**Background**

Hobby pilots and small film crews fly camera quadcopters far over open country, and land them in grass, dust and stones. Many want a ready-built machine that they can repair with common hobby spares. A maker who sells to them from a catalogue needs a 7-inch long-range FPV quadcopter, delivered without a battery.

**Goals**

- Carry 0.45 kg: a six-cell battery and an action camera.
- Reach 20 N of thrust a rotor for 10 s on six cells, to climb out of trouble.
- Keep the propellers out of a forward view 90 degrees wide from the nose camera, whose tilt is set by hand from level to at least 35 degrees.
- Hold video and control links over several kilometres of open ground.
- Let the owner change a broken arm or propeller in the field with hand tools, leaving the electronics in place.

**Constraints**

- 500 a year.
- At most 600 g without battery, and 450 mm wide by 400 mm long with the propellers turning.
- Lithium packs of four to six cells, 14.8 to 25.2 V, on an XT60 plug; 60 A lasting, 160 A for 10 s.
- Dry weather, air up to 40 °C.
- Common spares must fit. Flight boards: M3 on a 30.5 mm square. Motors: four M3 on a 19 mm circle, with an M5 propeller seat. Nose camera: 19 mm wide, M2 side screws. Video transmitter: 30 x 31 x 14.5 mm, M2 on a 20 mm square.
- The maker has a mixed small-batch shop for metal, plastics, wood, rubber, textiles and electronics, with casting, printing, forming and machining lines, and orders standard parts from trade suppliers. Carbon-fibre sheet is not among its stock.

# The design

**What the air asks of it**

At the mass limit the loaded craft weighs 1.05 kg, so hover takes 10.3 N, or 2.6 N a rotor. Full power is 20 N a rotor. With the craft at about 520 g the total is 0.97 kg, and 80 N gives 8.4 times its weight. The payload then presses on its deck with about 37 N, taken as 38. In flight, the worst case for the frame is 20 N at the end of the longest arm.

**Getting the propellers out of the picture**

A propeller disc is 178 mm across and must miss a body about 35 mm wide, so the front axes stand 112.5 mm from the centreline. That leaves about 6 mm between blade tip and body.

With rotors at equal distances fore and aft, 93 mm each way, the discs leave a clear view of only about 69 degrees. Widening that layout to the 450 mm limit opens it to about 93, but all four arms grow to 165 mm. I move the rotors back instead: the front pair to y = 61, the rear pair to y = -124.5, measured from the board stack. With the camera at 40 degrees, its worst tilt, the clear view is about 104 degrees. Only the rear arms are long, at 166 mm; the front ones are 128 mm.

Front and rear tips pass about 7.5 mm apart. The swept outline is 403 x 363 mm. The middle of the four rotors lies at y = -32, so the battery pad is centred well aft, at y = -26.

**A frame that breaks one arm at a time**

A frame routed in one piece has fewer joints, but one broken arm scraps it and strips the whole craft. Separate arms lie between a 3 mm bottom plate and a 2 mm clamp plate, with two M3 screws each. Their roots butt against a square key. The board screws have their heads sunk into the bottom plate, 0.7 mm clear of the arms, so they don't hold an arm in.

Plates and key are phenolic laminate, routed from sheet. It is light, insulates under the boards and doesn't screen the aerial. The arms are carbon fibre, bought ready cut, since the shop has no carbon sheet. Carbon conducts and its cut edges are sharp, so the arms are ordered with their edges broken, to spare the leads. Aluminium arms would be somewhat stiffer, but about 1.7 times as heavy, and they stay bent after a crash.

The arms are 6 mm thick and taper from 15 mm wide at the body. At the outer screw hole of a rear arm the moment is 20 N x 136.4 mm. Over the 12.1 mm of width left there, that is 38 MPa. Tripled at the hole's edge it is 114 MPa, against several hundred for such sheet along its fibres.

Stiffness is another matter, and it decides the material. Over 132 mm of free length, with E about 7 GPa and I about 243 mm⁴, a phenolic arm would let the motor rise 20 x 132³ / (3 x 7,000 x 243) = 9 mm at full thrust, and lean about 6 degrees. Carbon is about eight times as stiff along its fibres, so the arm's own bending is about 9 / 8 = 1.1 mm, and the lean under 1 degree. Woven sheet cut aslant is several times softer, so the order must also ask for fibres that run along each arm.

**Turning the propeller without gears**

Each propeller has three blades of 4-inch pitch. Full thrust is estimated at 21,400 rpm and 0.29 N m. An outrunner gives that directly, so I add no gearbox.

The bought stator, 28 mm across and 6.5 high, is wound for 1,300 rpm per volt, or 7.3 mN m per ampere. At 40 A it gives 0.29 N m, and at 15 A 0.11 N m. The lasting torque supports about 20 x 0.11 / 0.29 = 7.6 N a rotor, three times the hover load.

Full speed takes 21,400 / 1,300 = 16.5 V, plus 1.8 V across an estimated 46 mOhm at 40 A. Six cells give 22.2 V, which leaves 3.9 V to lose at 160 A, or 24 mOhm for pack, plug and leads; the pack must be specified to that. Four cells fall short.

The base and bell cap are 7075 aluminium, turned and milled. Two 6 x 12 x 4 mm bearings sit in the base. The flux ring is mild steel with a 1.4 mm wall, and carries 14 magnets. The shaft is hardened stainless steel 420, since its hollow M5 stud bears the nut's clamping force. The nut clamps propeller and cap against a collar on the shaft, so thrust doesn't rest on the press fit. An O-ring between the shaft's screw and the lower bearing takes up the end play. Thrust passes through it too, so the rotor may rise slightly at full power.

**Propellers that can be moulded**

Polycarbonate survives strikes, and moulding suits 1,000 of each hand a year. A blade of 1.9 g with its centre of mass at 40 mm pulls with about 380 N at full speed, or 15 MPa on the 26 mm² near its root. The hub is solid to take this pull. Thrust bends the root too, so the combined stress and its fatigue have still to be worked out, and the propeller spun above full speed. Our moulding holds polycarbonate at 1 mm or more, so the blade is still 1.2 mm thick at its tip, and tapers to 0.3 mm at its trailing edge.

**Current and heat**

Two boards stack on 30.5 mm centres: a four-channel speed controller and a flight controller. Silicone grommets keep the rotors' vibration from the inertial sensor. In a burst the transistors alone lose about 4 x 40² x 2 x 1.2 mOhm = 15 W cold. The whole board loses an estimated 36 W, so it depends on the air of flight. The flight controller throttles back after 10 s above 60 A.

The battery lead is 12 AWG, tied to a standoff so that a pull on the plug doesn't reach the solder joints. Three 18 AWG leads run along each arm under cloth tape. At the motor, heat-shrink binds them to a tongue on its base.

**Soft mounts at nose and tail**

The plates stand 25 mm apart on eight aluminium standoffs. The board stack is 22.7 mm high to the ends of its screws, which leaves 2.3 mm below the top plate, and 0.65 mm where the folded strap passes.

Camera cheeks and antenna mount are moulded TPU with 4.8 mm bores, stretched over the 5 mm standoffs. They need no screws of their own in the frame. The cheeks reach about 2 mm ahead of the lens. Curved slots in them stop the tilt at 0 and 40 degrees, and wave washers keep friction while it is set.

The transmitter is also the control receiver. Its antenna stands behind the body and leans 23 degrees aft, so it comes upright when the craft cruises nose down.

**Building and mending**

Press nuts, board screws and standoffs go into the bottom plate first, then key, arms and clamp plate. Motors and skids follow, then the boards, transmitter, camera and antenna. The top plate goes on with pad and strap, and the propellers last.

To change an arm, the owner takes off the motor's four screws, cuts the tape and undoes two arm screws. A new motor needs three joints soldered at the edge of the speed controller.

**Verdicts**

- Payload 0.45 kg: met for strength; the top plate sees about 30 MPa at 38 N, against about 100 MPa for the laminate. The action camera has no mount of its own and must be strapped on with the battery, which is to be tested.
- Thrust 20 N for 10 s: to be tested. The motor's figures allow it if the battery keeps within those 24 mOhm, and the carbon arm's own bending at full thrust is about 1.1 mm, where a phenolic arm would give 9. The phenolic plates that clamp it give as well, so the whole rise is to be measured, and the plates' own stress worked out. The price of the ready-cut arms is still to be asked.
- Clear view of 90 degrees: met, about 104 at the worst tilt.
- Tilt to 35 degrees: met, 0 to 40.
- Link over several kilometres: to be tested with the carbon arms on, since carbon can screen the aerial.
- Field repair: met for arms and propellers; a motor needs a soldering iron.
- 500 a year: the processes suit it; tooling is not costed.
- Mass 600 g: met by estimate, about 520 g, of which the four carbon arms are 95 g. The fuse must fit in the 80 g left.
- Outline 450 x 400 mm: met, 403 x 363.
- Four to six cells on an XT60 plug, 60 A and 160 A: the plug is rated for 60 A, and 180 A in bursts. How hot the 12 AWG leads get is not yet worked out; the burst is to be tested. Four cells don't reach full thrust.
- Dry weather, air at 40 °C: to be tested. Temperatures in flight aren't shown yet, and long running under load in still air would bring the speed controller's regulator close to its limit, so it needs more cooling copper on the board.
- Common spares: met at every listed pattern: M3 on 30.5 and 19 mm, M5 seat, 19 mm camera, M2 on 20 mm.
- Landing in grass, dust and stones: to be tested. The arm screws clear flat ground by only 1.35 mm and the boards are open, so taller skids and a coating are to be settled first.

One more trade-off remains: the thick blade tips add mass and drag. And one hazard is open: there is no switch or fuse, so only pulling the plug isolates the battery. A short after a crash could start a fire before anyone reaches it, so before release the plus lead must get a fuse close to the plug, held clear of the front left propeller. This need is missed. The fuse's type, its insulated joints and its holder have still to be worked out. So has a new way for the lead, since the 40 mm between plug and cable tie is bent and has no straight run for a stiff fuse. It must be tested to open on a short yet carry 160 A for 10 s, since a fuse that blows in flight drops the craft. The model has no fuse.

design.py (build123d, millimetres) builds the pieces and their assembly, and ends with product, the parts list, where each made piece names the folder of its shop programs. Its other words: bodies: what moves as one, the first standing still; joins: how the copies of a body hold; joints: a tree, each at 0 in the pose drawn; holds_by: the pair that keeps a setting, or hand, or load; stops: copies that meet at the end of a range; cables: drawn only; order: each copy with the way it comes from, and how far; show: about six seconds of the product at work; in_place: wound, tied or threaded where it sits; carries: the load of its use; yearly: how many are made in a year; spec: the ratings, loads, sizes and flows of such a product; drives: what moves each axis; tools: tool points with their payload; balances: it walks, flies, swims or balances. Part 1 of 2:

FILE: design.py
"""7-inch long-range FPV quadcopter on a deadcat frame. x to the right, y to the nose, origin under the board stack."""
import math

from build123d import *


# Rotor axes, right side, measured outward from the stack
FRONT_MOTOR = (112.5, 61)
REAR_MOTOR = (109.5, 124.5)
BLADE_PHASE = {"front left": 31, "front right": 30, "rear right": 89, "rear left": 89}

# Heights
SKID_H = 5
ARM_T = 6
PLATE_T = 2
BOTTOM_T = 3
STANDOFF_L = 25
ARM_TOP = SKID_H + ARM_T
CLAMP_Z = SKID_H - PLATE_T
DECK = ARM_TOP + BOTTOM_T
ROOF = DECK + STANDOFF_L
TOP = ROOF + PLATE_T

# Frame
M3_HOLE = 3.2
M2_HOLE = 2.2
M3_HEAD = 6.72  # ISO 10642 M3
HEAD_SUNK = 0.7
M3_SINK = M3_HEAD + 2 * HEAD_SUNK
PRESS_NUT_HOLE = 4.2
STANDOFF_D = 5
STANDOFF_THREAD = 8
STANDOFF_DRILL = 10.5
END_X, MID_X = 13.2, 14
TAIL_Y, MID_Y, NOSE_Y = -77, 32, 79.5
STANDOFFS = [(s * x, y) for x, y in ((MID_X, MID_Y), (MID_X, -MID_Y), (END_X, NOSE_Y), (END_X, TAIL_Y)) for s in (1, -1)]
STACK = 30.5  # standard 30.5 x 30.5 M3 flight stack
STACK_HOLES = [(sx * STACK / 2, sy * STACK / 2) for sy in (1, -1) for sx in (1, -1)]
FRONT_ARM_HOLES = [(10.5, 5.7), (23, 14.5)]
REAR_ARM_HOLES = [(8, 9), (19.5, 22)]
ARM_HOLES = [(s * x, way * y) for way, holes in ((1, FRONT_ARM_HOLES), (-1, REAR_ARM_HOLES)) for x, y in holes for s in (1, -1)]
ARM_WIDTHS = ((35, 15), (120, 11))  # distance from the stack, width there
ROOT_GAP = 0.05
KEY_REACH = 7
KEY_HOLE = 4
SHAFT_RELIEF = 7.2
MOTOR_PCD = 19  # standard motor foot: four M3 on a 19 circle
FOOT_TURN = 45  # from the arm to the first screw: the leads leave between two ears, and one motor fits every corner

# Outlines of the right half, tail to nose: x, y, corner radius
TOP_OUTLINE = [(16.8, -80.7, 3.6), (17.7, -32, 200), (17.7, 32, 200), (16.8, 83.1, 3.4), (9.6, 83.1, 3.2), (7.8, 69, 2)]
BOTTOM_OUTLINE = [(8, -79.3, 2), (10.5, -80.7, 3), (16.8, -80.7, 3.6), (17.7, -34, 8), (25, -23.5, 5), (19.5, -3, 9), (28.5, 12, 5), (26.5, 22, 4), (17.7, 25, 3),
                  (16.8, 83.1, 3.4), (10.5, 83.1, 3), (8, 81, 2)]
CLAMP_OUTLINE = [(9, -19, 6), (19.5, -28.5, 4), (26, -22, 4), (17.5, -3, 8), (29, 12.5, 4), (24, 21, 4), (11, 20, 6)]
TAIL_SLOTS = [(x, -72.5) for x in (-6.8, -2.7, 2.7, 6.8)]
TAIL_SLOT = (6, 1.8)
CROSS_SLOT = (9, 2.2)
TOP_CROSS_Y, BOTTOM_CROSS_Y = 40.5, 60
STRAP_SLOTS = [(13, -9), (-13, -9)]
STRAP_SLOT = (21, 2.6)

# Battery pad
PAD_T = 3
PAD_HALF = 15.6
PAD_ENDS = (-65.5, 14)
PAD_SCOOP = (11, 18)  # depth of the corner and radius of the hollow ends
PAD_NOTCHES = (-47, -32.5, -15, -3)
PAD_NOTCH = (6.8, 6)  # width, depth

# Skid
SKID_D = (24, 27)
SKID_RIM = 1
SKID_HOLE = 3.4
SKID_FLOOR = 2.5
SKID_BORE = 8
SKID_SEAT = 6.4
SKID_POCKET = (9, 5, 3)  # radius, diameter and depth of the four corings

# Motor 2806.5, heights above its foot
FOOT_T = 4.2
FOOT_HUB = 17.4
EAR_D = 5.8
FOOT_CORNER = 1.7
TRAY_X = (9.9, 17.5)  # the tongue that carries the leads, from the motor's axis
TRAY_Z = (0.3, 1.3)
TRAY_W = 7.4
TRAY_RELIEF = 12.6  # from this radius on the heat-shrink passes under the tongue
TUBE_D = 14
TUBE_FLAT = 6.7  # from the axis; it clocks the stator
TUBE_SHOULDER = 15.4
TUBE_TOP = 13.3
LAND_D = 10.8
BEARING = (6, 12, 4)  # MR126ZZ
BALL_ROW = (4.4, 0.8)  # pitch radius, ball radius
BEARING_PRESS = 0.006  # outer rings in the base
JOURNAL_PLAY = 0.008  # g5: the shaft slides in the inner rings, so the O-ring preloads them and the bell lifts off
BEARING_Z = (3, TUBE_TOP - BEARING[2])
STATOR_D, STATOR_H = 28, 6.5
STATOR_Z = 6.2
TEETH, POLES = 12, 14
TOOTH_W = 2.5  # a tooth carries a magnet's flux below the steel's knee
COIL_RISE = 1.2
AIR_GAP = 0.25
BELL_D = 33.5
RING_BORE = 30.7  # a wall of 1.4 carries the magnets' flux below the steel's knee
RING_Z = (6, 14)
SPIGOT_H = 1.3
SPIGOT_BORE = 28.8
MAGNET_W, MAGNET_PLAY = 5.4, 0.06
COMB_H = 1.5  # the spigot's teeth, which space the magnets
CAP_UNDER = 14.7
RIM_TOP = 16
RIM_CHAMFER = 1
PROP_SEAT = 18
CAP_HUB = 13
SPOKES, SPOKE_W = 5, 2.4
WINDOW_R = (6.9, 13.2)
WINDOW_CORNER = 1.2
RIM_GROOVE = (14.5, 30, 1.2, 0.4)  # radius, angle, width, depth
SERRATION = (4.9, 2.4, 1.2, 0.3)  # radius, length, width and depth of the grooves that bite into the propeller's hub
GLUE = 0.04  # bond line on the diameter
SHAFT_PRESS = 0.02  # ground shaft in a reamed hub
SHAFT_TOP = 33
SHAFT_END = 2.2  # squeezes the O-ring by 20%
COLLAR_D = 7.6
PROP_THREAD = 5  # standard M5 propeller seat
THREAD_FROM = 22.5
SHAFT_BORE = 2
SHAFT_TAP, SHAFT_DRILL = 7, 11
WASHER = (3.2, 8, 0.8)

# Propeller 7 x 4, three blades: 2.4 N each lifts the loaded craft, 20 N at full power
PROP_D = 178
BLADES = 3
HUB_D, HUB_H = 13.2, 7
HUB_BORE = 5.1
HUB_DRAFT = 0.1
BLADE = [  # radius, leading edge y and z, trailing edge y and z, thickness; the first rows flare into the hub
    (2.6, 5.8, 5.0, -5.6, 1.6, 4.6),
    (7, 6.0, 5.8, -5.2, 1.2, 3.4),
    (13, 7.6, 6.6, -5.4, 0.8, 2.6),
    (20, 9.8, 7.4, -5.1, 0.5, 2.3),
    (30, 11.6, 7.6, -4.1, 0.6, 1.95),
    (41, 12.6, 7.2, -2.8, 1.1, 1.7),
    (52, 12.7, 6.4, -1.7, 1.9, 1.5),
    (63, 11.9, 5.7, -1.0, 2.4, 1.35),
    (73, 10.3, 5.1, -0.6, 2.7, 1.25),
    (81, 8.2, 4.5, -0.5, 2.8, 1.2),
    (86, 6.0, 4.1, -0.5, 2.9, 1.2),
    (PROP_D / 2 - 0.1, 2.8, 3.5, -0.5, 2.9, 1.2),
]
CAMBER = 0.04
TRAILING_T = 0.3
EDGE_L = 1  # length of the nose's round and of the tail's taper
BLADE_WALL = 1.1

# Board stack
BOARD_T = 1.6
BOARD_HOLE = 4
GROMMET_D, GROMMET_H = 6.5, 7.2  # 8 high when free
LOCK_NUT_H = 4
STACK_Z = DECK + LOCK_NUT_H
ESC_Z = STACK_Z + (GROMMET_H - BOARD_T) / 2
FC_Z = ESC_Z + GROMMET_H
ESC_OUTLINE = [(22, -23.5, 7), (22, 23.5, 7), (12.5, 23.5, 1), (11, 30.5, 2)]
FC_SIZE, FC_CORNER = 38, 3.5
PHASE_X = 19.9
PHASE_Y = (2.5, 7.5, 12.5)
PHASE_HOLE = 1.4
BATTERY_PADS = [(-7.5, 24.3), (0, 27.4)]  # plus, minus: staggered, so that neither lead crosses the other's joint
BATTERY_HOLE = 3  # 12 AWG
CAPACITOR_HOLES = [(8.8, 28.4), (5.6, 28.4)]  # plus, minus
LEAD_HOLE = 1
SOCKET_DEPTH, SOCKET_H, WIRE_PITCH = 4.25, 2.9, 1  # JST SH side-entry socket
PLUG_OUT = 2
PLUG_GRIP = 0.04
ESC_SOCKET = (0, -22.75)  # middle of the mouth
HARNESS_SOCKET = (-5.3, -18.2)
VIDEO_SOCKET = (5.7, -18.2)
RADIO_SOCKET = (-6.5, 18.2)  # left free, for a buyer who wants a separate receiver
CAPACITOR = (12.5, 20, 5)  # diameter, length, lead pitch
CAPACITOR_AT = (4.5, 32.5, 27)
CAPACITOR_TILT = 8
LEG_D, LEG_SLEEVE_D = 0.6, 1.3
SADDLE = (7, 12, 10)  # foam under the capacitor
SADDLE_AT = (5.5, 43)

# Video transmitter, which is the control receiver too
VTX = (30, 31, 14.5)
VTX_Y = -53.5
VTX_PITCH = 20  # standard 20 x 20 M2 pattern
VTX_HOLES = [(sx * VTX_PITCH / 2, VTX_Y + sy * VTX_PITCH / 2) for sx in (1, -1) for sy in (1, -1)]
VTX_SPACER = 2

# Camera and its cheeks
CAMERA_W = 19  # standard micro camera, M2 side screws
CAMERA_BODY = (-6, 7)
CAMERA_SHOULDER = (13, 12.6)  # where the case has tapered to the lens, and its diameter there
LENS_D, LENS_FRONT = 14, 18.5
CAMERA_PIVOT = (72, DECK + STANDOFF_L / 2)
CAMERA_TILT, CAMERA_RANGE = 25, (0, 40)
LOCK_RADIUS = 5.5
WAVE_WASHER = (5, 0.5)  # as fitted; it keeps the camera's friction while the lock screws are slack
CHEEK_T = 7.8
CHEEK_WALL = 3
CHEEK_OUTLINE = [(62, ROOF, 0.8), (64.8, 28, 20), (64, DECK, 0), (83.4, DECK, 0), (83.4, 12, 0), (86.5, 12, 1.5), (96.3, 27, 13), (87.5, ROOF, 6)]  # its nose guards the lens
CHEEK_POCKET = (70.6, 28.8, 10, 13.6, 4)  # y, z, length, height, corner
CHEEK_PANEL = (75.5, 27.5, 20, 17.5, 7.5)
CHEEK_PANEL_DEPTH = 0.4
CHEEK_HOLE = 2.3
SLEEVE_BORE = 4.8  # stretched over the standoff

# Antenna and its mount, along the antenna from the foot of the neck
ANTENNA_FOOT = (-88.5, 30.5)
ANTENNA_LEAN = 23
ANTENNA_D, ANTENNA_STEM = 17, 5
ANTENNA_SEAT, ANTENNA_TOP = 16, 35
ANTENNA_GRIP = 0.3  # the cup is stretched over the cap
ANTENNA_NOTCH = (1.4, 0.6, 4.5)  # width, depth, length
CUP_D, CUP_TOP = 20.4, 26.5
NECK_D, NECK_TOP = 9, 9.5
SLEEVE_D, BAND_D = 7.8, 8.4
BRIDGE_H = 8

# Strap: x, z of its centre line; each bend is a centre and a radius, + to the left
STRAP_T, STRAP_W, STRAP_Y = 0.8, 17, -12
STRAP_TOP = 71
STRAP_CROWN = (-8, STRAP_TOP - 60, 60)
BUCKLE_WIRE, BUCKLE_BEND, BUCKLE_GAP = 2, 2.5, 0.4
STRAP_EYE = (-27, 39.15, (BUCKLE_WIRE + STRAP_T) / 2)
STRAP_PATH = [(0, ROOF - STRAP_T / 2, 0), (-19.5, 40.6, -2), STRAP_EYE, (16.8, 41.75, 4), (10, 53.5, 14), STRAP_CROWN, (-19, STRAP_TOP - 12, 12),
              (-41, 42, -5.3), (-30.5, STRAP_TOP - 5, -5), (-25.5, STRAP_TOP, 0)]
TAB_PATH = [(-36, STRAP_TOP + STRAP_T, 0), (*STRAP_CROWN[:2], -STRAP_CROWN[2] - STRAP_T), (21, 65.9, 0)]
TAB_CORNER = 7
STITCH = (9, 12, 0.5, 0.2)  # box-and-cross seam: length, width, and the thread's width and height
STITCH_X = -29
BUCKLE = (14, 22.5)
BUCKLE_TILT = 10

# Leads
LEAD_D, LEAD_PITCH, LEAD_LIFT = 2, 2.1, 1.35
TAPE_W, TAPE_T = 19, 0.3
TAPE_AT = (54, 100)
TAIL_D, TAIL_X, TAIL_BEND = 1.2, 11.3, 1.3  # the windings' three ends, from the motor's axis
JOINT_X = (14.5, 17)  # their solder joints with the leads
JOINT_PITCH, JOINT_WALL, JOINT_SLEEVE_END = 2.5, 0.2, 20  # each in a sleeve of its own
JOINT_Z = TRAY_Z[1] + JOINT_WALL + LEAD_D / 2
SHRINK_X = (13, 27, 29)  # heat-shrink over tongue and leads: start, where it has come down to the arm, end
SHRINK_T = TRAY_Z[0]
BATTERY_LEAD_D = 4.4  # 12 AWG
TIE_W, TIE_T = 2.5, 1  # cable tie that holds the battery leads to the left middle standoff
TIE_AT = (-MID_X, MID_Y, 32)
TIE_BAY = 10
XT60 = (8.1, 15.6, 16)  # standard XT60 male plug
XT60_PITCH = 7.2
XT60_COVER = 4
XT60_AT = Pos(-21.5, -21, 62) * Rot(0, 14, 0) * Rot(51, 0, 0)

UP = (Align.CENTER, Align.CENTER, Align.MIN)
DOWN = (Align.CENTER, Align.CENTER, Align.MAX)


def rounded(corners, plane=Plane.XY):
    """A face through corners (x, y, radius)."""
    with BuildSketch(plane) as face:
        Polygon(*[c[:2] for c in corners], align=None)
        for x, y, radius in corners:
            if radius:
                fillet(face.vertices().sort_by_distance((x, y, 0))[0], radius)
    return face.sketch


def both_sides(half):
    return [*half, *[(-x, y, r) for x, y, r in reversed(half)]]


def section(points):
    """Half a section (radius, z), to be revolved about z."""
    with BuildSketch(Plane.XZ) as face:
        Polygon(*points, align=None)
    return face.sketch


def point_depth(d):
    return d / 2 / math.tan(math.radians(59))


def arm_angle(motor):
    return math.degrees(math.atan2(motor[1], motor[0]))


def arm_width(u):
    (u0, w0), (u1, w1) = ARM_WIDTHS
    return w0 + (w1 - w0) * (u - u0) / (u1 - u0)


def on_arm(motor, u, v):
    """x, y of a place u along the arm and v to its left."""
    a = math.radians(arm_angle(motor))
    return u * math.cos(a) - v * math.sin(a), u * math.sin(a) + v * math.cos(a)


def arm_edge(motor, u, side):
    return on_arm(motor, u, side * arm_width(u) / 2)


# ---------------------------------------------------------------- frame

def make_top_plate():
    with BuildPart() as plate:
        extrude(rounded(both_sides(TOP_OUTLINE)), PLATE_T, dir=(0, 0, 1))
        with BuildSketch():
            with Locations(*STANDOFFS):
                Circle(M3_HOLE / 2)
            with Locations(*TAIL_SLOTS):
                SlotOverall(*TAIL_SLOT, rotation=90)
            with Locations(*STRAP_SLOTS):
                SlotOverall(*STRAP_SLOT, rotation=90)
            with Locations((0, TOP_CROSS_Y)):
                SlotOverall(*CROSS_SLOT)
        extrude(amount=PLATE_T, mode=Mode.SUBTRACT)
    return plate.part


def make_bottom_plate():
    """Underside up. The stack screws' heads are sunk in it, so that an arm slides out on its own two screws"""
    with BuildPart() as plate:
        extrude(rounded(both_sides(BOTTOM_OUTLINE)), BOTTOM_T, dir=(0, 0, 1))
        with BuildSketch():
            with Locations(*STANDOFFS):
                Circle(M3_HOLE / 2)
            with Locations(*ARM_HOLES):
                Circle(PRESS_NUT_HOLE / 2)
            with Locations(*VTX_HOLES):
                Circle(M2_HOLE / 2)
            with Locations((0, BOTTOM_CROSS_Y)):
                SlotOverall(*CROSS_SLOT)
        extrude(amount=BOTTOM_T, mode=Mode.SUBTRACT)
        with Locations((0, 0, BOTTOM_T)), Locations(*STACK_HOLES):
            CounterSinkHole(M3_HOLE / 2, M3_SINK / 2, counter_sink_angle=90)
    return plate.part


def make_clamp_plate():
    with BuildPart() as plate:
        extrude(rounded(both_sides(CLAMP_OUTLINE)), PLATE_T, dir=(0, 0, 1))
        with Locations(*ARM_HOLES, *STACK_HOLES):  # a hex key reaches the stack screws through plate and arm
            Hole(M3_HOLE / 2)
    return plate.part


def make_arm_key():
    """The four arm roots butt against it"""
    with BuildPart() as key:
        extrude(rounded([(KEY_REACH, 0, 1), (0, KEY_REACH, 1), (-KEY_REACH, 0, 1), (0, -KEY_REACH, 1)]), ARM_T, dir=(0, 0, 1))
        Hole(KEY_HOLE / 2)
    return key.part


def arm(motor, holes, root, shoulder, pad):
    """root: where its outer edge leaves the mitre; shoulder: its inner edge at the body; pad: corners about the motor."""
    neck = math.hypot(*motor) - 22
    key = KEY_REACH + ROOT_GAP
    corners = [(ROOT_GAP, key, 0), (key, ROOT_GAP, 0), (root, ROOT_GAP, 2), (*arm_edge(motor, ARM_WIDTHS[0][0], -1), 0), (*arm_edge(motor, neck, -1), 20),
               *[(motor[0] + x, motor[1] + y, r) for x, y, r in pad], (*arm_edge(motor, neck, 1), 14), (*arm_edge(motor, ARM_WIDTHS[0][0], 1), 0), *shoulder]
    with BuildPart() as piece:
        extrude(rounded(corners), ARM_T, dir=(0, 0, 1))
        with Locations(*holes, STACK_HOLES[0]):
            Hole(M3_HOLE / 2)
        with Locations(motor):
            Hole(SHAFT_RELIEF / 2)
            with PolarLocations(MOTOR_PCD / 2, 4, arm_angle(motor) + FOOT_TURN):
                Hole(M3_HOLE / 2)
    return piece.part


def make_front_arm():
    pad = [(-1, -15, 12), (15.5, -9, 11), (10, 22, 3), (-1, 22.5, 3), (-14, 5, 12)]
    return arm(FRONT_MOTOR, FRONT_ARM_HOLES, 17, [(13, 20, 6), (ROOT_GAP, 12, 2)], pad)


def make_rear_arm():
    pad = [(5, -15, 12), (15.5, -6, 11), (10, 22, 3), (-1, 22.5, 3), (-14.5, 3, 12)]
    return arm(REAR_MOTOR, REAR_ARM_HOLES, 11, [(ROOT_GAP, 12.5, 2)], pad)


def make_standoff():
    with BuildPart() as standoff:
        Cylinder(STANDOFF_D / 2, STANDOFF_L, align=UP)
        chamfer(standoff.edges().filter_by(GeomType.CIRCLE), 0.2)
        for z, way in ((0, 1), (STANDOFF_L, -1)):
            tapped = [(0, 0), (1.5, 0), (1.5, STANDOFF_THREAD), (1.25, STANDOFF_THREAD), (1.25, STANDOFF_DRILL), (0, STANDOFF_DRILL + point_depth(2.5))]
            revolve(section([(r, z + way * h) for r, h in tapped]), Axis.Z, mode=Mode.SUBTRACT)
    return standoff.part


def make_skid():
    radius, across, depth = SKID_POCKET
    with BuildPart() as skid:
        revolve(rounded([(0, 0, 0), (SKID_D[0] / 2, 0, 1.2), (SKID_D[1] / 2, SKID_H - SKID_RIM, 0), (SKID_D[1] / 2, SKID_H, 0), (0, SKID_H, 0)], Plane.XZ), Axis.Z)
        Cone(SKID_BORE / 2 - 0.15, SKID_BORE / 2, SKID_H, align=UP, mode=Mode.SUBTRACT)
        with BuildSketch(Plane.XY.offset(SKID_H - SKID_FLOOR)):
            with PolarLocations(MOTOR_PCD / 2 + 3, 4):
                SlotCenterToCenter(6, SKID_SEAT)  # open seats for the screw heads
        extrude(amount=SKID_FLOOR - SKID_H, taper=-3, mode=Mode.SUBTRACT)
        with PolarLocations(MOTOR_PCD / 2, 4):
            Hole(SKID_HOLE / 2)
        with Locations((0, 0, SKID_H)), PolarLocations(radius, 4, 45):
            Cone(across / 2 - 0.2, across / 2, depth, align=DOWN, mode=Mode.SUBTRACT)
        floors = skid.faces().filter_by(Plane.XY).group_by(Axis.Z)
        fillet(floors[1].edges(), 0.8)
        fillet([e for e in floors[2].edges() if e.geom_type == GeomType.LINE or 2 < e.radius < SKID_SEAT], 0.3)
    return skid.part


def pad_corners():
    (rear, front), (width, depth) = PAD_ENDS, PAD_NOTCH
    notches = [corner for y in PAD_NOTCHES for corner in ((PAD_HALF, y - width / 2, 1), (PAD_HALF - depth, y - width / 2, 3.2), (PAD_HALF - depth, y + width / 2, 3.2), (PAD_HALF, y + width / 2, 1))]
    side = [(PAD_HALF - 2.5, rear, 1), (PAD_HALF, rear, 1), *notches, (PAD_HALF, front, 1), (PAD_HALF - 2.5, front, 1)]
    return [(0, rear + PAD_SCOOP[0], PAD_SCOOP[1]), *side, (0, front - PAD_SCOOP[0], PAD_SCOOP[1]), *[(-x, y, r) for x, y, r in reversed(side)]]


def make_battery_pad():
    with BuildPart() as pad:
        extrude(rounded(pad_corners()), PAD_T, dir=(0, 0, 1))
    return pad.part


# ---------------------------------------------------------------- motor

def base_outline():
    """Four ears, and between two of them the tongue for the leads, along -x."""
    with BuildSketch() as cross:
        Circle(FOOT_HUB / 2)
        for turn in (FOOT_TURN, -FOOT_TURN):
            SlotCenterToCenter(MOTOR_PCD, EAR_D, rotation=turn)
        RectangleRounded(TRAY_X[1], TRAY_W, 1.2, align=(Align.MAX, Align.CENTER))
        offset(amount=FOOT_CORNER)
        offset(amount=-FOOT_CORNER)  # rounds the inside corners
    return cross.sketch


def make_motor_base():
    seat, low, high = (BEARING[1] - BEARING_PRESS) / 2, BEARING_Z[0] + BEARING[2], BEARING_Z[1]
    with BuildPart() as base:
        extrude(base_outline(), FOOT_T)
        revolve(section([(0, FOOT_T), (TUBE_SHOULDER / 2, FOOT_T), (TUBE_SHOULDER / 2, STATOR_Z), (TUBE_D / 2, STATOR_Z), (TUBE_D / 2, TUBE_TOP - 0.3),
                         (TUBE_D / 2 - 0.3, TUBE_TOP), (0, TUBE_TOP)]), Axis.Z)
        revolve(section([(0, 0), (seat + 0.3, 0), (seat, 0.3), (seat, low), (LAND_D / 2, low), (LAND_D / 2, high), (seat, high), (seat, TUBE_TOP - 0.3),
                         (seat + 0.3, TUBE_TOP), (0, TUBE_TOP)]), Axis.Z, mode=Mode.SUBTRACT)
        with PolarLocations(MOTOR_PCD / 2, 4, FOOT_TURN):
            Hole(1.5)  # M3
        with Locations((-TRAY_X[0], 0, TRAY_Z[1])):
            Box(TRAY_X[1], FOOT_HUB, FOOT_T, align=(Align.MAX, Align.CENTER, Align.MIN), mode=Mode.SUBTRACT)
        revolve(section([(TRAY_RELIEF, 0), (BELL_D, 0), (BELL_D, TRAY_Z[0]), (TRAY_RELIEF + TRAY_Z[0], TRAY_Z[0])]), Axis.Z, mode=Mode.SUBTRACT)
        with Locations((TUBE_FLAT, 0, STATOR_Z)):
            Box(TUBE_D, TUBE_D, TUBE_TOP, align=(Align.MIN, Align.CENTER, Align.MIN), mode=Mode.SUBTRACT)
    return base.part


def stator_outline():
    with BuildSketch() as sheet:
        Circle(STATOR_D / 2)
        Circle(STATOR_D / 2 - 0.8, mode=Mode.SUBTRACT)
        with PolarLocations(STATOR_D / 2, TEETH, 180 / TEETH):
            Rectangle(3, 1.4, mode=Mode.SUBTRACT)
        with PolarLocations(10.7, TEETH):
            Rectangle(5.4, TOOTH_W)
        Circle(8.4)
        Circle((TUBE_D + GLUE) / 2, mode=Mode.SUBTRACT)
        with Locations((TUBE_FLAT + GLUE / 2, 0)):
            Rectangle(0.6, 5, align=(Align.MIN, Align.CENTER))  # flat in the bore
    return sheet.sketch


def make_stator_core():
    with BuildPart() as core:
        extrude(stator_outline(), STATOR_H)
    return core.part


def phase_tail(top, end):
    """The way of a winding's end: down from its coil, and out along the base's tongue."""
    with BuildLine(mode=Mode.PRIVATE) as tail:
        FilletPolyline((-TAIL_X, 0, top), (-TAIL_X, 0, JOINT_Z), (-end, 0, JOINT_Z), radius=TAIL_BEND)
    return tail.wire()


def make_windings():
    height = STATOR_H + 2 * COIL_RISE
    with BuildPart(mode=Mode.PRIVATE) as coil:
        for r, width in ((8.6, 4), (12.7, 6.2)):
            with BuildSketch(Plane.YZ.offset(r)), Locations((0, STATOR_H / 2)):
                RectangleRounded(width, height, 1.6)
        loft()
        Box(STATOR_D, TOOTH_W, STATOR_H, align=UP, mode=Mode.SUBTRACT)
    with BuildPart(mode=Mode.PRIVATE) as tail:
        with BuildSketch(Plane.XY.offset(STATOR_Z - 0.1)), Locations((-TAIL_X, 0)):
            Circle(TAIL_D / 2)
        sweep(path=phase_tail(STATOR_Z - 0.1, JOINT_X[0]))
        with BuildSketch(Plane.YZ.offset(-JOINT_X[0])), Locations((0, JOINT_Z)):
            Circle(LEAD_D / 2)  # solder joint
        extrude(amount=JOINT_X[0] - JOINT_X[1])
    with BuildPart() as windings:
        with PolarLocations(0, TEETH):
            add(coil.part)
        with BuildSketch(Plane.XY.offset(-COIL_RISE)):
            Circle(9.8)
            Circle(8.9, mode=Mode.SUBTRACT)  # wires that cross from coil to coil
        extrude(amount=0.9)
        with Locations((0, 0, -STATOR_Z)), GridLocations(0, JOINT_PITCH, 1, 3):
            add(tail.part)
    return windings.part


def make_phase_sleeve():
    """From under the coil, over the joint and onto the lead's insulation"""
    top, flare, thin, thick = STATOR_Z - COIL_RISE - 0.1, JOINT_X[0] - 1.2, TAIL_D / 2, LEAD_D / 2
    with BuildPart() as sleeve:
        with BuildSketch(Plane.XY.offset(top)), Locations((-TAIL_X, 0)):
            Circle(thin + JOINT_WALL)
            Circle(thin, mode=Mode.SUBTRACT)
        sweep(path=phase_tail(top, flare))
        wall = [(flare, thin), (JOINT_X[0], thick), (JOINT_SLEEVE_END, thick)]
        revolve(section([*[(-x, JOINT_Z + r) for x, r in wall], *[(-x, JOINT_Z + r + JOINT_WALL) for x, r in reversed(wall)]]), Axis((0, 0, JOINT_Z), (1, 0, 0)))
    return sleeve.part


def make_bearing_inner():
    with BuildPart() as ring:
        Cylinder(3.9, BEARING[2], align=UP)
        Hole(BEARING[0] / 2)
        with Locations((0, 0, BEARING[2] / 2)):
            Torus(BALL_ROW[0], BALL_ROW[1] + 0.03, mode=Mode.SUBTRACT)  # raceway
    return ring.part


def make_bearing_outer():
    outer, width = BEARING[1] / 2, BEARING[2]
    with BuildPart() as ring:
        revolve(section([(4, 0.25), (5.2, 0.25), (5.2, 0), (outer - 0.2, 0), (outer, 0.2), (outer, width - 0.2), (outer - 0.2, width), (5.2, width),
                         (5.2, width - 0.25), (4, width - 0.25)]), Axis.Z)
        with Locations((0, 0, width / 2)):
            Torus(*BALL_ROW)
    return ring.part


def bell_windows():
    with BuildSketch() as windows:
        Circle(WINDOW_R[1])
        Circle(WINDOW_R[0], mode=Mode.SUBTRACT)
        with PolarLocations(BELL_D / 4, SPOKES):
            Rectangle(BELL_D / 2, SPOKE_W, mode=Mode.SUBTRACT)
        fillet([v for v in windows.vertices() if abs(v.Y) > 0.01], WINDOW_CORNER)
    return windows.sketch


def make_bell_cap():
    bore, spigot, low = BEARING[0] / 2, (RING_BORE - GLUE) / 2, RING_Z[1] - SPIGOT_H - COMB_H
    radius, angle, width, depth = RIM_GROOVE
    with BuildPart() as cap:
        revolve(section([(bore, CAP_UNDER + 0.3), (bore + 0.3, CAP_UNDER), (SPIGOT_BORE / 2, CAP_UNDER), (SPIGOT_BORE / 2, low), (spigot - 0.3, low), (spigot, low + 0.3),
                         (spigot, RING_Z[1]), (BELL_D / 2, RING_Z[1]), (BELL_D / 2, RIM_TOP - RIM_CHAMFER), (BELL_D / 2 - RIM_CHAMFER, RIM_TOP),
                         (WINDOW_R[1], RIM_TOP), (CAP_HUB / 2, PROP_SEAT), (bore, PROP_SEAT)]), Axis.Z)
        extrude(bell_windows(), PROP_SEAT, mode=Mode.SUBTRACT)
        with Locations((0, 0, low)), PolarLocations(SPIGOT_BORE / 2, POLES):
            Box(4, MAGNET_W + MAGNET_PLAY, COMB_H, align=UP, mode=Mode.SUBTRACT)  # a gap for each magnet
        with BuildSketch(Plane.XY.offset(RIM_TOP)):
            with PolarLocations(0, SPOKES):
                SlotArc(Edge.make_circle(radius, start_angle=-angle / 2, end_angle=angle / 2), width)  # pockets for balancing putty
        extrude(amount=-depth, mode=Mode.SUBTRACT)
        with BuildSketch(Plane.XY.offset(PROP_SEAT)):
            with PolarLocations(SERRATION[0], 2 * SPOKES):
                SlotOverall(*SERRATION[1:3])
        extrude(amount=-SERRATION[3], mode=Mode.SUBTRACT)
    return cap.part


def make_flux_ring():
    with BuildPart() as ring:
        with Locations((0, 0, RING_Z[0])):
            Cylinder(BELL_D / 2, RING_Z[1] - RING_Z[0], align=UP)
        Hole(RING_BORE / 2)
        chamfer(ring.edges().filter_by(GeomType.CIRCLE).group_by(Axis.Z)[0], 0.2)
    return ring.part


def make_magnet():
    """It sits between two teeth of the cap's spigot; north and south face inward in turn"""
    with BuildPart() as magnet:
        with BuildSketch(Plane.XY.offset(RING_Z[1] - SPIGOT_H)):
            Circle((RING_BORE - GLUE) / 2)
            Circle(STATOR_D / 2 + AIR_GAP, mode=Mode.SUBTRACT)
            Rectangle(BELL_D, MAGNET_W, align=(Align.MIN, Align.CENTER), mode=Mode.INTERSECT)
        extrude(amount=-STATOR_H)
    return magnet.part


def make_shaft():
    """Hardened and tempered stainless steel: the hollow stud bears the nut's 3 kN and a blade's strike."""
    journal, pressed, stud, step = (BEARING[0] - JOURNAL_PLAY) / 2, (BEARING[0] + SHAFT_PRESS) / 2, PROP_THREAD / 2, PROP_SEAT - 0.2
    with BuildPart() as shaft:
        revolve(section([(0, SHAFT_END), (journal - 0.3, SHAFT_END), (journal, SHAFT_END + 0.3), (journal, TUBE_TOP), (COLLAR_D / 2, TUBE_TOP), (COLLAR_D / 2, CAP_UNDER),
                         (pressed, CAP_UNDER), (pressed, step - 0.3), (pressed - 0.3, step), (stud, step), (stud, SHAFT_TOP - 0.6), (stud - 0.6, SHAFT_TOP), (0, SHAFT_TOP)]), Axis.Z)
        bore = [(0, 0), (1.5, 0), (1.5, SHAFT_TAP), (1.25, SHAFT_TAP), (1.25, SHAFT_DRILL), (0, SHAFT_DRILL + point_depth(2.5))]  # M3
        revolve(section([(r, SHAFT_END + h) for r, h in bore]), Axis.Z, mode=Mode.SUBTRACT)
        Cylinder(SHAFT_BORE / 2, SHAFT_TOP, align=UP, mode=Mode.SUBTRACT)
    return shaft.part


def make_shaft_washer():
    with BuildPart() as washer:
        Cylinder(WASHER[1] / 2, WASHER[2], align=UP)
        Hole(WASHER[0] / 2)
    return washer.part


def make_o_ring():
    with BuildPart() as ring:
        Torus(BEARING[0] / 2 + 0.5, 0.5)
    return ring.part


# ---------------------------------------------------------------- propeller

def camber_point(row, s):
    """y, z of a blade section's mean line; s runs from 0 at the leading edge to 1 at the trailing edge."""
    _, y0, z0, y1, z1, _ = row
    return y0 + (y1 - y0) * s, z0 + (z1 - z0) * s + 4 * CAMBER * (y0 - y1) * s * (1 - s)


def aerofoil(row):
    """A round nose, a back that is thickest at a third of the chord, and a tail that tapers to a fine edge."""
    chord = row[1] - row[3]

    def at(s, half):
        y, z = camber_point(row, s)
        return row[0], y, z + half
    points = []
    for k in range(-8, 9):
        s = (k / 8) ** 2
        nose = math.sqrt(1 - max(0, 1 - s * chord / EDGE_L) ** 2)
        points.append(at(s * (1 - EDGE_L / chord), math.copysign(BLADE_WALL / 2 * nose + (row[5] - BLADE_WALL) * 1.3 * math.sqrt(s) * (1 - s), k)))
    tail = [points[-1], at(1, TRAILING_T / 2), at(1, -TRAILING_T / 2), points[0]]
    return Face(Wire([Edge.make_spline(points, parameters=list(range(len(points)))), *[Edge.make_line(a, b) for a, b in zip(tail, tail[1:])]]))


def make_propeller_ccw():
    """The hub is solid, since it takes the blades' pull."""
    with BuildPart(mode=Mode.PRIVATE) as blade:
        loft([aerofoil(row) for row in BLADE])
    with BuildPart() as propeller:
        Cone(HUB_D / 2, HUB_D / 2 - HUB_DRAFT, HUB_H, align=UP)
        with PolarLocations(0, BLADES):
            add(blade.part)
        Cone(HUB_BORE / 2, HUB_BORE / 2 + HUB_DRAFT, HUB_H, align=UP, mode=Mode.SUBTRACT)
    return propeller.part


def make_propeller_cw():
    with BuildPart() as propeller:
        add(mirror(make_propeller_ccw(), Plane.XZ, mode=Mode.PRIVATE))
    return propeller.part


# ---------------------------------------------------------------- boards

def make_speed_controller():
    with BuildPart() as board:
        extrude(rounded(both_sides(ESC_OUTLINE)), BOARD_T, dir=(0, 0, 1))
        with Locations(*STACK_HOLES):
            Hole(BOARD_HOLE / 2)
        with Locations(*CAPACITOR_HOLES):
            Hole(LEAD_HOLE / 2)
        with Locations(*BATTERY_PADS):
            Hole(BATTERY_HOLE / 2)
        with Locations(*[(sx * PHASE_X, sy * y) for y in PHASE_Y for sx in (1, -1) for sy in (1, -1)]):
            Hole(PHASE_HOLE / 2)
    return board.part


def make_flight_controller():
    with BuildPart() as board:
        with BuildSketch():
            RectangleRounded(FC_SIZE, FC_SIZE, FC_CORNER)
        extrude(amount=BOARD_T)
        with Locations(*STACK_HOLES):
            Hole(BOARD_HOLE / 2)
    return board.part


def make_grommet():
    flange, low, high = GROMMET_D / 2, (GROMMET_H - BOARD_T) / 2, (GROMMET_H + BOARD_T) / 2
    with BuildPart() as grommet:
        revolve(rounded([(1.55, 0, 0), (flange, 0, 1), (flange, low, 0.5), (BOARD_HOLE / 2, low, 0), (BOARD_HOLE / 2, high, 0), (flange, high, 0.5),
                         (flange, GROMMET_H, 1), (1.55, GROMMET_H, 0)], Plane.XZ), Axis.Z)
    return grommet.part


def make_socket(ways):
    """JST SH, its mouth on y = 0 facing -y."""
    with BuildPart() as socket:
        Box(ways * WIRE_PITCH + 2, SOCKET_DEPTH, SOCKET_H, align=(Align.CENTER, Align.MIN, Align.MIN))
        with Locations((0, 0, SOCKET_H / 2)):
            Box(ways * WIRE_PITCH + 0.8, 6, 1.9, mode=Mode.SUBTRACT)
    return socket.part


def make_plug(ways):
    with BuildPart() as plug:
        with Locations((0, 0, SOCKET_H / 2)):
            Box(ways * WIRE_PITCH + 0.8 + PLUG_GRIP, 3, 1.9, align=(Align.CENTER, Align.MIN, Align.CENTER))
            Box(ways * WIRE_PITCH + 2, PLUG_OUT, 2.5, align=(Align.CENTER, Align.MAX, Align.CENTER))
    return plug.part


CAN_AT = Pos(CAPACITOR_AT) * Rot(CAPACITOR_TILT - 90, 0, 0)


def capacitor_leg(k, low, into):
    """The way of the plus (0) or minus (1) leg, from height low in its hole to the can; origin at the middle of the board's top face."""
    can = Pos(0, 0, -ESC_Z - BOARD_T) * CAN_AT * Pos((0.5 - k) * CAPACITOR[2], 0, 0)
    with BuildLine(mode=Mode.PRIVATE) as leg:
        FilletPolyline((*CAPACITOR_HOLES[k], low), (*CAPACITOR_HOLES[k], 2), (can * Pos(0, 0, -1.5)).position, (can * Pos(0, 0, into)).position, radius=1)
    return leg.wire()


def make_capacitor():
    """Its two legs are bent down into the speed controller."""
    across, length, _ = CAPACITOR
    can = Pos(0, 0, -ESC_Z - BOARD_T) * CAN_AT
    with BuildPart(mode=Mode.PRIVATE) as body:
        revolve(rounded([(0, 0, 0), (across / 2, 0, 0.6), (across / 2, 1.6, 0), (across / 2 - 0.5, 2.4, 0.5), (across / 2, 3.2, 0), (across / 2, length, 0.8),
                         (across / 2 - 1.4, length, 0), (across / 2 - 1.4, length - 0.3, 0), (0, length - 0.3, 0)], Plane.XZ), Axis.Z)
    with BuildPart() as capacitor:
        add(can * body.part)
        for k, hole in enumerate(CAPACITOR_HOLES):
            with BuildSketch(Plane.XY.offset(-BOARD_T - 0.6)), Locations(hole):
                Circle(LEG_D / 2)
            sweep(path=capacitor_leg(k, -BOARD_T - 0.6, 1))
    return capacitor.part


def make_leg_sleeve(k):
    """It covers a leg from its solder joint to the can"""
    with BuildPart() as sleeve:
        with BuildSketch(Plane.XY.offset(0.6)), Locations(CAPACITOR_HOLES[k]):
            Circle(LEG_SLEEVE_D / 2)
            Circle(LEG_D / 2, mode=Mode.SUBTRACT)
        sweep(path=capacitor_leg(k, 0.6, 0))
    return sleeve.part


def make_saddle():
    """Origin on the bottom plate, under the board stack."""
    with BuildPart() as saddle:
        with Locations(SADDLE_AT):
            Box(*SADDLE, align=UP)
        with Locations(Pos(0, 0, -DECK) * CAN_AT):
            Cylinder(CAPACITOR[0] / 2, CAPACITOR[1], align=UP, mode=Mode.SUBTRACT)
    return saddle.part


def xt60_outline(inset, z):
    x, y = XT60[0] / 2 - inset, XT60[1] / 2 - inset
    return rounded([(-x, -y, 0.4), (x, -y, 0.4), (x, y - 2.6, 0.4), (x - 2.4, y, 0.4), (2.4 - x, y, 0.4), (-x, y - 2.6, 0.4)], Plane.XY.offset(z))


def make_battery_plug():
    with BuildPart() as housing:
        extrude(xt60_outline(0, 0), XT60[2], dir=(0, 0, -1))
        extrude(xt60_outline(0.7, 0), XT60[2] / 2, dir=(0, 0, -1), mode=Mode.SUBTRACT)
        with GridLocations(0, XT60_PITCH, 1, 2):
            Hole(2.1)
        with Locations((0, 0, -11.5)), GridLocations(XT60[0], 1.6, 2, 6):
            Box(0.6, 0.7, 5, mode=Mode.SUBTRACT)  # finger grip
    return housing.part


def make_plug_contact():
    with BuildPart() as pin:
        with Locations((0, 0, -1.2)):
            Cylinder(1.75, XT60[2] / 2, align=DOWN)
        fillet(pin.edges().sort_by(Axis.Z)[-1], 0.8)
        with Locations((0, 0, -XT60[2] / 2)):
            Cylinder(2.1, XT60[2] / 2 + XT60_COVER - 1, align=DOWN)
        Box(0.5, 4, 13, mode=Mode.SUBTRACT)
        Box(4, 0.5, 13, mode=Mode.SUBTRACT)
    return pin.part


def make_plug_cover():
    with BuildPart() as cover:
        extrude(xt60_outline(0, -XT60[2]), XT60_COVER, dir=(0, 0, -1))
        with Locations((0, 0, -XT60[2])), GridLocations(0, XT60_PITCH, 1, 2):
            Hole(2.1)
    return cover.part


def make_video_transmitter():
    with BuildPart() as unit:
        with BuildSketch():
            RectangleRounded(*VTX[:2], 2.5)
        extrude(amount=VTX[2])
        chamfer(unit.edges().group_by(Axis.Z)[-1], 0.6)
        with Locations((0, 0, VTX[2])), GridLocations(3, 0, 8, 1):
            Box(1.5, VTX[1] - 7, 2, mode=Mode.SUBTRACT)  # cooling ribs
        with Locations((0, 0, VTX[2] / 2)), GridLocations(VTX[0], 0, 2, 1):
            Box(1, VTX[1] - 8, 6, mode=Mode.SUBTRACT)
        with BuildSketch(Plane.YZ.offset(VTX[0] / 2)), Locations((0, VTX[2] / 2)):
            SlotOverall(8.6, 2.8)  # USB-C
        extrude(amount=-6, mode=Mode.SUBTRACT)
        with GridLocations(VTX_PITCH, VTX_PITCH, 2, 2):
            Cylinder(1, 5, align=UP, mode=Mode.SUBTRACT)  # M2
    return unit.part


def make_vtx_spacer():
    with BuildPart() as spacer:
        Cylinder(2.5, VTX_SPACER, align=UP)
        Hole(M2_HOLE / 2)
    return spacer.part


# ---------------------------------------------------------------- camera and antenna
# The three blue mounts are TPU of 95 Shore A, and grip by their stretch. The printers take no TPU, so they are moulded

def make_camera():
    """It looks along +y; origin on the tilt axis."""
    (back, front), (neck, neck_d) = CAMERA_BODY, CAMERA_SHOULDER
    with BuildPart() as camera:
        with Locations((0, back, 0)):
            Box(CAMERA_W, front - back, CAMERA_W, align=(Align.CENTER, Align.MIN, Align.CENTER))
        chamfer(camera.edges().filter_by(Axis.X), 1.5)
        fillet(camera.edges().filter_by(Axis.Y), 1)
        with BuildSketch(Plane.XZ.offset(-front)):
            RectangleRounded(CAMERA_W - 1, CAMERA_W - 3.5, 3)
        with BuildSketch(Plane.XZ.offset(-neck)):
            RectangleRounded(neck_d, neck_d, neck_d / 2 - 0.5)
        loft()
        lens = [(0, neck), (neck_d / 2, neck), (LENS_D / 2, neck + 0.7), (LENS_D / 2, LENS_FRONT - 0.5), (LENS_D / 2 - 0.5, LENS_FRONT),
                (5.2, LENS_FRONT), (4.6, LENS_FRONT - 1.2), (0, LENS_FRONT - 1.2)]
        revolve(rounded([(r, y, 0) for r, y in lens]), Axis.Y)
        with Locations(*[(s * CAMERA_W / 2, 0, z) for s in (1, -1) for z in (0, LOCK_RADIUS)]):
            Cylinder(1, 8, rotation=(0, 90, 0), mode=Mode.SUBTRACT)  # M2
    return camera.part


def make_lens():
    with BuildPart() as lens:
        with BuildSketch():
            with BuildLine():
                Polyline((0, LENS_FRONT - 0.1), (0, LENS_FRONT - 1.2), (4.4, LENS_FRONT - 1.2))
                RadiusArc((4.4, LENS_FRONT - 1.2), (0, LENS_FRONT - 0.1), -9.5)
            make_face()
        revolve(axis=Axis.Y)
    return lens.part


def make_right_cheek():
    inner, outer = CAMERA_W / 2, CAMERA_W / 2 + CHEEK_T
    overrun = math.degrees((CHEEK_HOLE - M2_HOLE) / 2 / LOCK_RADIUS)
    low, high = 90 + CAMERA_RANGE[0] + overrun, 90 + CAMERA_RANGE[1] - overrun
    with BuildPart() as cheek:
        extrude(rounded(CHEEK_OUTLINE, Plane.YZ.offset(inner)), CHEEK_T, dir=(1, 0, 0))
        fillet([e for e in cheek.edges().group_by(Axis.X)[-1] if e.center().Y > NOSE_Y + 4.5], 1.2)
        for (y, z, length, height, corner), depth in ((CHEEK_PANEL, CHEEK_PANEL_DEPTH), (CHEEK_POCKET, CHEEK_T - CHEEK_WALL)):
            with BuildSketch(Plane.YZ.offset(outer)), Locations((y, z)):
                RectangleRounded(length, height, corner)
            extrude(amount=-depth, mode=Mode.SUBTRACT)
        with BuildSketch(Plane.YZ.offset(inner)), Locations(CAMERA_PIVOT):
            Circle(CHEEK_HOLE / 2)
            SlotArc(Edge.make_circle(LOCK_RADIUS, start_angle=low, end_angle=high), CHEEK_HOLE)  # its ends stop the tilt
        extrude(amount=CHEEK_WALL, mode=Mode.SUBTRACT)
        with Locations((END_X, NOSE_Y, DECK)):
            Cylinder(SLEEVE_BORE / 2, STANDOFF_L, align=UP, mode=Mode.SUBTRACT)
    return cheek.part


def make_left_cheek():
    with BuildPart() as cheek:
        add(mirror(make_right_cheek(), Plane.YZ, mode=Mode.PRIVATE))
    return cheek.part


ANTENNA_AT = Pos(0, *ANTENNA_FOOT) * Rot(ANTENNA_LEAN, 0, 0)


def antenna_socket(top):
    """Half the section of the room for the antenna, with a lead-in, drawn on up to top."""
    stem, grip = ANTENNA_STEM / 2 + 0.2, (ANTENNA_D - ANTENNA_GRIP) / 2
    return section([(0, -4), (stem, -4), (stem, ANTENNA_SEAT), (grip, ANTENNA_SEAT), (grip, CUP_TOP - 0.5), (grip + 0.5, CUP_TOP), (grip + 0.5, top), (0, top)])


def make_antenna_mount(bored=True):
    bridge = [(-4, -91.5, 2), (4, -91.5, 2), (END_X + 2, TAIL_Y - 3, 0), (END_X - 2, TAIL_Y + 2.5, 0), (0, TAIL_Y - 4, 10), (2 - END_X, TAIL_Y + 2.5, 0), (-END_X - 2, TAIL_Y - 3, 0)]
    cup = [(0, 0, 0), (NECK_D / 2, 0, 0.8), (NECK_D / 2, NECK_TOP, 1), (CUP_D / 2, ANTENNA_SEAT - 2, 4), (CUP_D / 2, CUP_TOP, 0.6), (0, CUP_TOP, 0)]
    axis = Axis(ANTENNA_AT.position, ANTENNA_AT.z_axis.direction)
    with BuildPart() as mount:
        with Locations((END_X, TAIL_Y, ROOF), (-END_X, TAIL_Y, ROOF)):
            Cylinder(SLEEVE_D / 2, STANDOFF_L, align=DOWN)
            Cylinder(BAND_D / 2, BRIDGE_H, align=DOWN)
        extrude(rounded(bridge, Plane.XY.offset(ROOF)), BRIDGE_H, dir=(0, 0, -1))
        revolve(ANTENNA_AT * rounded(cup, Plane.XZ), axis)
        revolve(ANTENNA_AT * antenna_socket(CUP_TOP + 1), axis, mode=Mode.SUBTRACT)
        if bored:
            with Locations((END_X, TAIL_Y, ROOF), (-END_X, TAIL_Y, ROOF)):
                Cylinder(SLEEVE_BORE / 2, STANDOFF_L, align=DOWN, mode=Mode.SUBTRACT)
    return mount.part


def make_antenna():
    with BuildPart() as antenna:
        revolve(rounded([(0, 1, 0), (ANTENNA_STEM / 2, 1, 0.5), (ANTENNA_STEM / 2, ANTENNA_SEAT, 0), (ANTENNA_D / 2, ANTENNA_SEAT, 1), (ANTENNA_D / 2, ANTENNA_TOP, 1.2),
                         (0, ANTENNA_TOP, 0)], Plane.XZ), Axis.Z)
        width, depth, length = ANTENNA_NOTCH
        with Locations((0, -ANTENNA_D / 2, ANTENNA_TOP)):
            Box(width, 2 * depth, length, align=DOWN, mode=Mode.SUBTRACT)
    return antenna.part


# ---------------------------------------------------------------- strap and wraps

def band_runs(path):
    """Heading and length of each straight between the bends of a band."""
    runs = []
    for (x0, z0, r0), (x1, z1, r1) in zip(path, path[1:]):
        d = math.hypot(x1 - x0, z1 - z0)
        runs.append((math.atan2(z1 - z0, x1 - x0) - math.asin((r1 - r0) / d), math.sqrt(d * d - (r1 - r0) ** 2)))
    return runs


def band(path):
    """The edge face of a band, in the plane y = 0."""
    headings = [h for h, _ in band_runs(path)]
    at = lambda bend, h, off: (bend[0] + (bend[2] + off) * math.sin(h), bend[1] - (bend[2] + off) * math.cos(h))
    with BuildSketch(Plane.XZ) as face:
        with BuildLine():
            for off in (STRAP_T / 2, -STRAP_T / 2):
                for a, b, h in zip(path, path[1:], headings):
                    Line(at(a, h, off), at(b, h, off))
                for bend, h0, h1 in zip(path[1:], headings, headings[1:]):
                    turn = (h1 - h0) % math.copysign(math.tau, bend[2])
                    ThreePointArc(at(bend, h0, off), at(bend, h0 + turn / 2, off), at(bend, h1, off))
            for end, h in ((path[0], headings[0]), (path[-1], headings[-1])):
                Line(at(end, h, STRAP_T / 2), at(end, h, -STRAP_T / 2))
        make_face()
    return face.sketch


def make_strap():
    with BuildPart() as strap:
        extrude(band(STRAP_PATH), STRAP_W / 2, both=True)
    return strap.part


def make_strap_tab():
    with BuildPart() as tab:
        extrude(band(TAB_PATH), STRAP_W / 2, both=True)
        fillet(tab.faces().sort_by(Axis.X)[-1].edges().sort_by(SortBy.LENGTH)[:2], TAB_CORNER)
    return tab.part


def make_strap_seam():
    length, width, thread, height = STITCH
    with BuildPart() as seam:
        with BuildSketch():
            Rectangle(length + thread, width + thread)
            Rectangle(length - thread, width - thread, mode=Mode.SUBTRACT)
            for s in (1, -1):
                Rectangle(math.hypot(length, width) - thread, thread, rotation=s * math.degrees(math.atan2(width, length)))
        extrude(amount=height)
    return seam.part


def make_buckle():
    """The wire's ends meet inside the strap's eye, at the origin."""
    length, half = BUCKLE[0], BUCKLE[1] / 2
    with BuildPart() as buckle:
        with BuildLine() as wire:
            FilletPolyline((0, BUCKLE_GAP / 2), (0, half), (-length, half), (-length, -half), (0, -half), (0, -BUCKLE_GAP / 2), radius=BUCKLE_BEND)
        with BuildSketch(Plane.XZ.offset(-BUCKLE_GAP / 2)):
            Circle(BUCKLE_WIRE / 2)
        sweep(path=wire.wire())
    return buckle.part

def make_tape(start):
    """One band of cloth tape round an arm and its three leads, along x."""
    def wrap(u, t):
        half, hump, top = arm_width(u) / 2 + t, LEAD_PITCH + LEAD_D / 2 + t / 2, ARM_T + LEAD_LIFT + LEAD_D / 2 + t + 0.05
        return rounded([(-half, -t, 0), (half, -t, 0), (half, ARM_T + t / 2, 0), (hump, top, 0), (-hump, top, 0), (-half, ARM_T + t / 2, 0)], Plane.YZ.offset(u))
    with BuildPart() as tape:
        loft([wrap(u, TAPE_T) for u in (start, start + TAPE_W)])
        loft([wrap(u, 0) for u in (start, start + TAPE_W)], mode=Mode.SUBTRACT)
    return tape.part


def make_cable_tie():
    """Round a standoff at the origin and the two leads behind it, its tail cut off."""
    post, half, back = STANDOFF_D / 2, TIE_BAY / 2, -STANDOFF_D / 2 - 2 * BATTERY_LEAD_D
    with BuildPart() as tie:
        for t, mode in ((TIE_T, Mode.ADD), (0, Mode.SUBTRACT)):
            with BuildSketch():
                with BuildLine():
                    CenterArc((0, 0), post + t, 0, 180)
                    FilletPolyline((-post - t, 0), (-half - t, -post - 1), (-half - t, back - t), (half + t, back - t), (half + t, -post - 1), (post + t, 0), radius=1.5 + t)
                make_face()
            extrude(amount=TIE_W / 2, both=True, mode=mode)
        with Locations((0, post + TIE_T / 2, 0)):
            Box(4, 3.5, 4.5, align=(Align.CENTER, Align.MIN, Align.CENTER))
    return tie.part


def make_lead_sleeve():
    """Heat-shrink that binds the three sleeved joints to the base's tongue, so that a pull on the leads doesn't reach the windings."""
    def wrap(x, t):
        on_tray = x <= JOINT_SLEEVE_END
        radius = LEAD_D / 2 + JOINT_WALL * on_tray
        half, top = (TRAY_W / 2, JOINT_Z + radius) if on_tray else (LEAD_PITCH + radius, LEAD_LIFT + radius + 0.05)
        right = [(half + t, SHRINK_T - t, t + 0.05), (half + t, top + t, radius + t)]
        return rounded(both_sides(right), Plane.YZ.offset(-x))
    stations = sorted([*SHRINK_X, JOINT_SLEEVE_END])
    with BuildPart() as sleeve:
        loft([wrap(x, SHRINK_T) for x in stations], ruled=True)
        loft([wrap(x, 0) for x in stations], ruled=True, mode=Mode.SUBTRACT)
    return sleeve.part


# ---------------------------------------------------------------- fasteners

def make_button_screw(length):
    """ISO 7380 M3."""
    with BuildPart() as screw:
        with BuildSketch(Plane.XZ):
            with BuildLine():
                Polyline((1.2, 1.65), (0, 1.65), (0, -length), (1.15, -length), (1.5, 0.35 - length), (1.5, 0), (2.85, 0), (2.85, 0.25))
                RadiusArc((2.85, 0.25), (1.2, 1.65), -3.2)
            make_face()
        revolve(axis=Axis.Z)
        with BuildSketch(Plane.XY.offset(1.65)):
            RegularPolygon(1, 6, major_radius=False)
        extrude(amount=-1.1, mode=Mode.SUBTRACT)
    return screw.part


def make_countersunk_screw(length):
    """ISO 10642 M3."""
    with BuildPart() as screw:
        revolve(section([(0, -length), (1.2, -length), (1.5, 0.3 - length), (1.5, 1.5 - M3_HEAD / 2), (M3_HEAD / 2, 0), (0, 0)]), Axis.Z)
        with BuildSketch():
            RegularPolygon(1, 6, major_radius=False)
        extrude(amount=-1.1, mode=Mode.SUBTRACT)
    return screw.part


def make_cap_screw(length):
    """ISO 4762 M2."""
    with BuildPart() as screw:
        revolve(section([(0, -length), (0.75, -length), (1, 0.25 - length), (1, 0), (1.9, 0), (1.9, 1.8), (1.7, 2), (0, 2)]), Axis.Z)
        with BuildSketch(Plane.XY.offset(2)):
            RegularPolygon(0.75, 6, major_radius=False)
        extrude(amount=-1.1, mode=Mode.SUBTRACT)
    return screw.part


def make_nut(thread, flats, hexagon, collar=0.0, flange=0.0):
    """A hexagon nut; collar: the height of its nylon insert; flange: its flange's diameter."""
    corner = flats / math.sqrt(3)
    with BuildPart() as nut:
        with BuildSketch():
            RegularPolygon(flats / 2, 6, major_radius=False)
        extrude(amount=hexagon)
        revolve(section([(0, 0), (flats / 2, 0), (corner + 0.1, 0.35), (corner + 0.1, hexagon - 0.35), (flats / 2, hexagon), (0, hexagon)]), Axis.Z, mode=Mode.INTERSECT)
        if collar:
            revolve(rounded([(0, hexagon, 0), (0.47 * flats, hexagon, 0), (0.47 * flats, hexagon + collar, 0.8), (0, hexagon + collar, 0)], Plane.XZ), Axis.Z)
        if flange:
            revolve(section([(0, 0), (flange / 2, 0), (flange / 2, 0.8), (flats / 2 - 0.1, 1.6), (0, 1.6)]), Axis.Z)
        Hole(thread / 2)
    return nut.part


def make_wave_washer():
    with BuildPart() as washer:
        Cylinder(WAVE_WASHER[0] / 2, WAVE_WASHER[1], align=UP)
        Hole(M2_HOLE / 2)
    return washer.part


def make_press_nut():
    with BuildPart() as nut:
        Cylinder(3.15, 1.5, align=UP)
        Cylinder(PRESS_NUT_HOLE / 2, 0.9, align=DOWN)
        Hole(1.5)
    return nut.part


# ---------------------------------------------------------------- places

FLIP = Rot(180, 0, 0)
ROTORS = {"front left": (FRONT_MOTOR, -1, 1), "front right": (FRONT_MOTOR, 1, 1), "rear right": (REAR_MOTOR, 1, -1), "rear left": (REAR_MOTOR, -1, -1)}
SPIN = {name: sx * sy for name, (_, sx, sy) in ROTORS.items()}  # + is anticlockwise from above
FEET = [Pos(sx * m[0], sy * m[1], ARM_TOP) for m, sx, sy in ROTORS.values()]
OUTWARD = [Rot(0, 0, arm_angle((sx * m[0], sy * m[1]))) for m, sx, sy in ROTORS.values()]
STATORS = [foot * out for foot, out in zip(FEET, OUTWARD)]
SKIDS = [stator * Pos(0, 0, -ARM_TOP) * Rot(0, 0, FOOT_TURN) for stator in STATORS]
BELLS = [foot * Rot(0, 0, BLADE_PHASE[name]) for foot, name in zip(FEET, ROTORS)]
CAMERA_AT = Pos(0, *CAMERA_PIVOT) * Rot(CAMERA_TILT, 0, 0)
CAMERA_SEATS = [CAMERA_AT * Pos(s * (CAMERA_W / 2 + CHEEK_WALL), 0, z) * Rot(0, 90 * s, 0) for s in (1, -1) for z in (0, LOCK_RADIUS)]
ESC_TOP, FC_TOP = ESC_Z + BOARD_T, FC_Z + BOARD_T
HARNESS_AT = [Pos(*ESC_SOCKET, ESC_TOP), Pos(*HARNESS_SOCKET, FC_TOP)]
VIDEO_AT = Pos(*VIDEO_SOCKET, FC_TOP)
RADIO_AT = Pos(*RADIO_SOCKET, FC_TOP) * Rot(0, 0, 180)

if __name__ == "__main__":
    front_arm, rear_arm, standoff, skid = make_front_arm(), make_rear_arm(), make_standoff(), make_skid()
    base, core, windings, inner_ring, outer_ring = make_motor_base(), make_stator_core(), make_windings(), make_bearing_inner(), make_bearing_outer()
    cap, flux_ring, magnet, shaft, washer, o_ring = make_bell_cap(), make_flux_ring(), make_magnet(), make_shaft(), make_shaft_washer(), make_o_ring()
    propeller_cw, propeller_ccw, propeller_nut = make_propeller_cw(), make_propeller_ccw(), make_nut(PROP_THREAD, 8, 4.4, 1.8, 11)
    m3x6, m3x8, m3x12, m3x14, m3x25 = *(make_button_screw(length) for length in (6, 8, 12, 14)), make_countersunk_screw(25)
    m2x6, m2x8, press_nut, lock_nut = make_cap_screw(6), make_cap_screw(8), make_press_nut(), make_nut(3, 5.5, 2.4, LOCK_NUT_H - 2.4)
    grommet, spacer, contact, socket_8, plug_8 = make_grommet(), make_vtx_spacer(), make_plug_contact(), make_socket(8), make_plug(8)
    inner_tape, outer_tape, sleeve, wave_washer = make_tape(TAPE_AT[0]), make_tape(TAPE_AT[1]), make_lead_sleeve(), make_wave_washer()
    phase_sleeve = make_phase_sleeve()
    assembly = Compound(children=[
        Location((0, 0, DECK), (0, 180, 0)) * make_bottom_plate(),  # Bottom plate-1
        Location((0, 0, CLAMP_Z)) * make_clamp_plate(),  # Clamp plate-1
        Location((0, 0, ROOF)) * make_top_plate(),  # Top plate-1
        Location((0, 0, SKID_H)) * make_arm_key(),  # Arm key-1
        Location((0, 0, ARM_TOP), (0, 180, 0)) * front_arm,  # Front arm-1
        Location((0, 0, SKID_H)) * front_arm,  # Front arm-2
        Location((0, 0, ARM_TOP), (180, 0, 0)) * rear_arm,  # Rear arm-1
        Location((0, 0, SKID_H), (0, 0, 180)) * rear_arm,  # Rear arm-2
        *[Pos(x, y, DECK) * press_nut for x, y in ARM_HOLES],  # Press nut
        *[Pos(x, y, CLAMP_Z) * FLIP * m3x14 for x, y in ARM_HOLES],  # Arm screw
        *[Pos(x, y, DECK) * standoff for x, y in STANDOFFS],  # Standoff
        *[Pos(x, y, ARM_TOP) * FLIP * m3x8 for x, y in STANDOFFS],  # Bottom screw
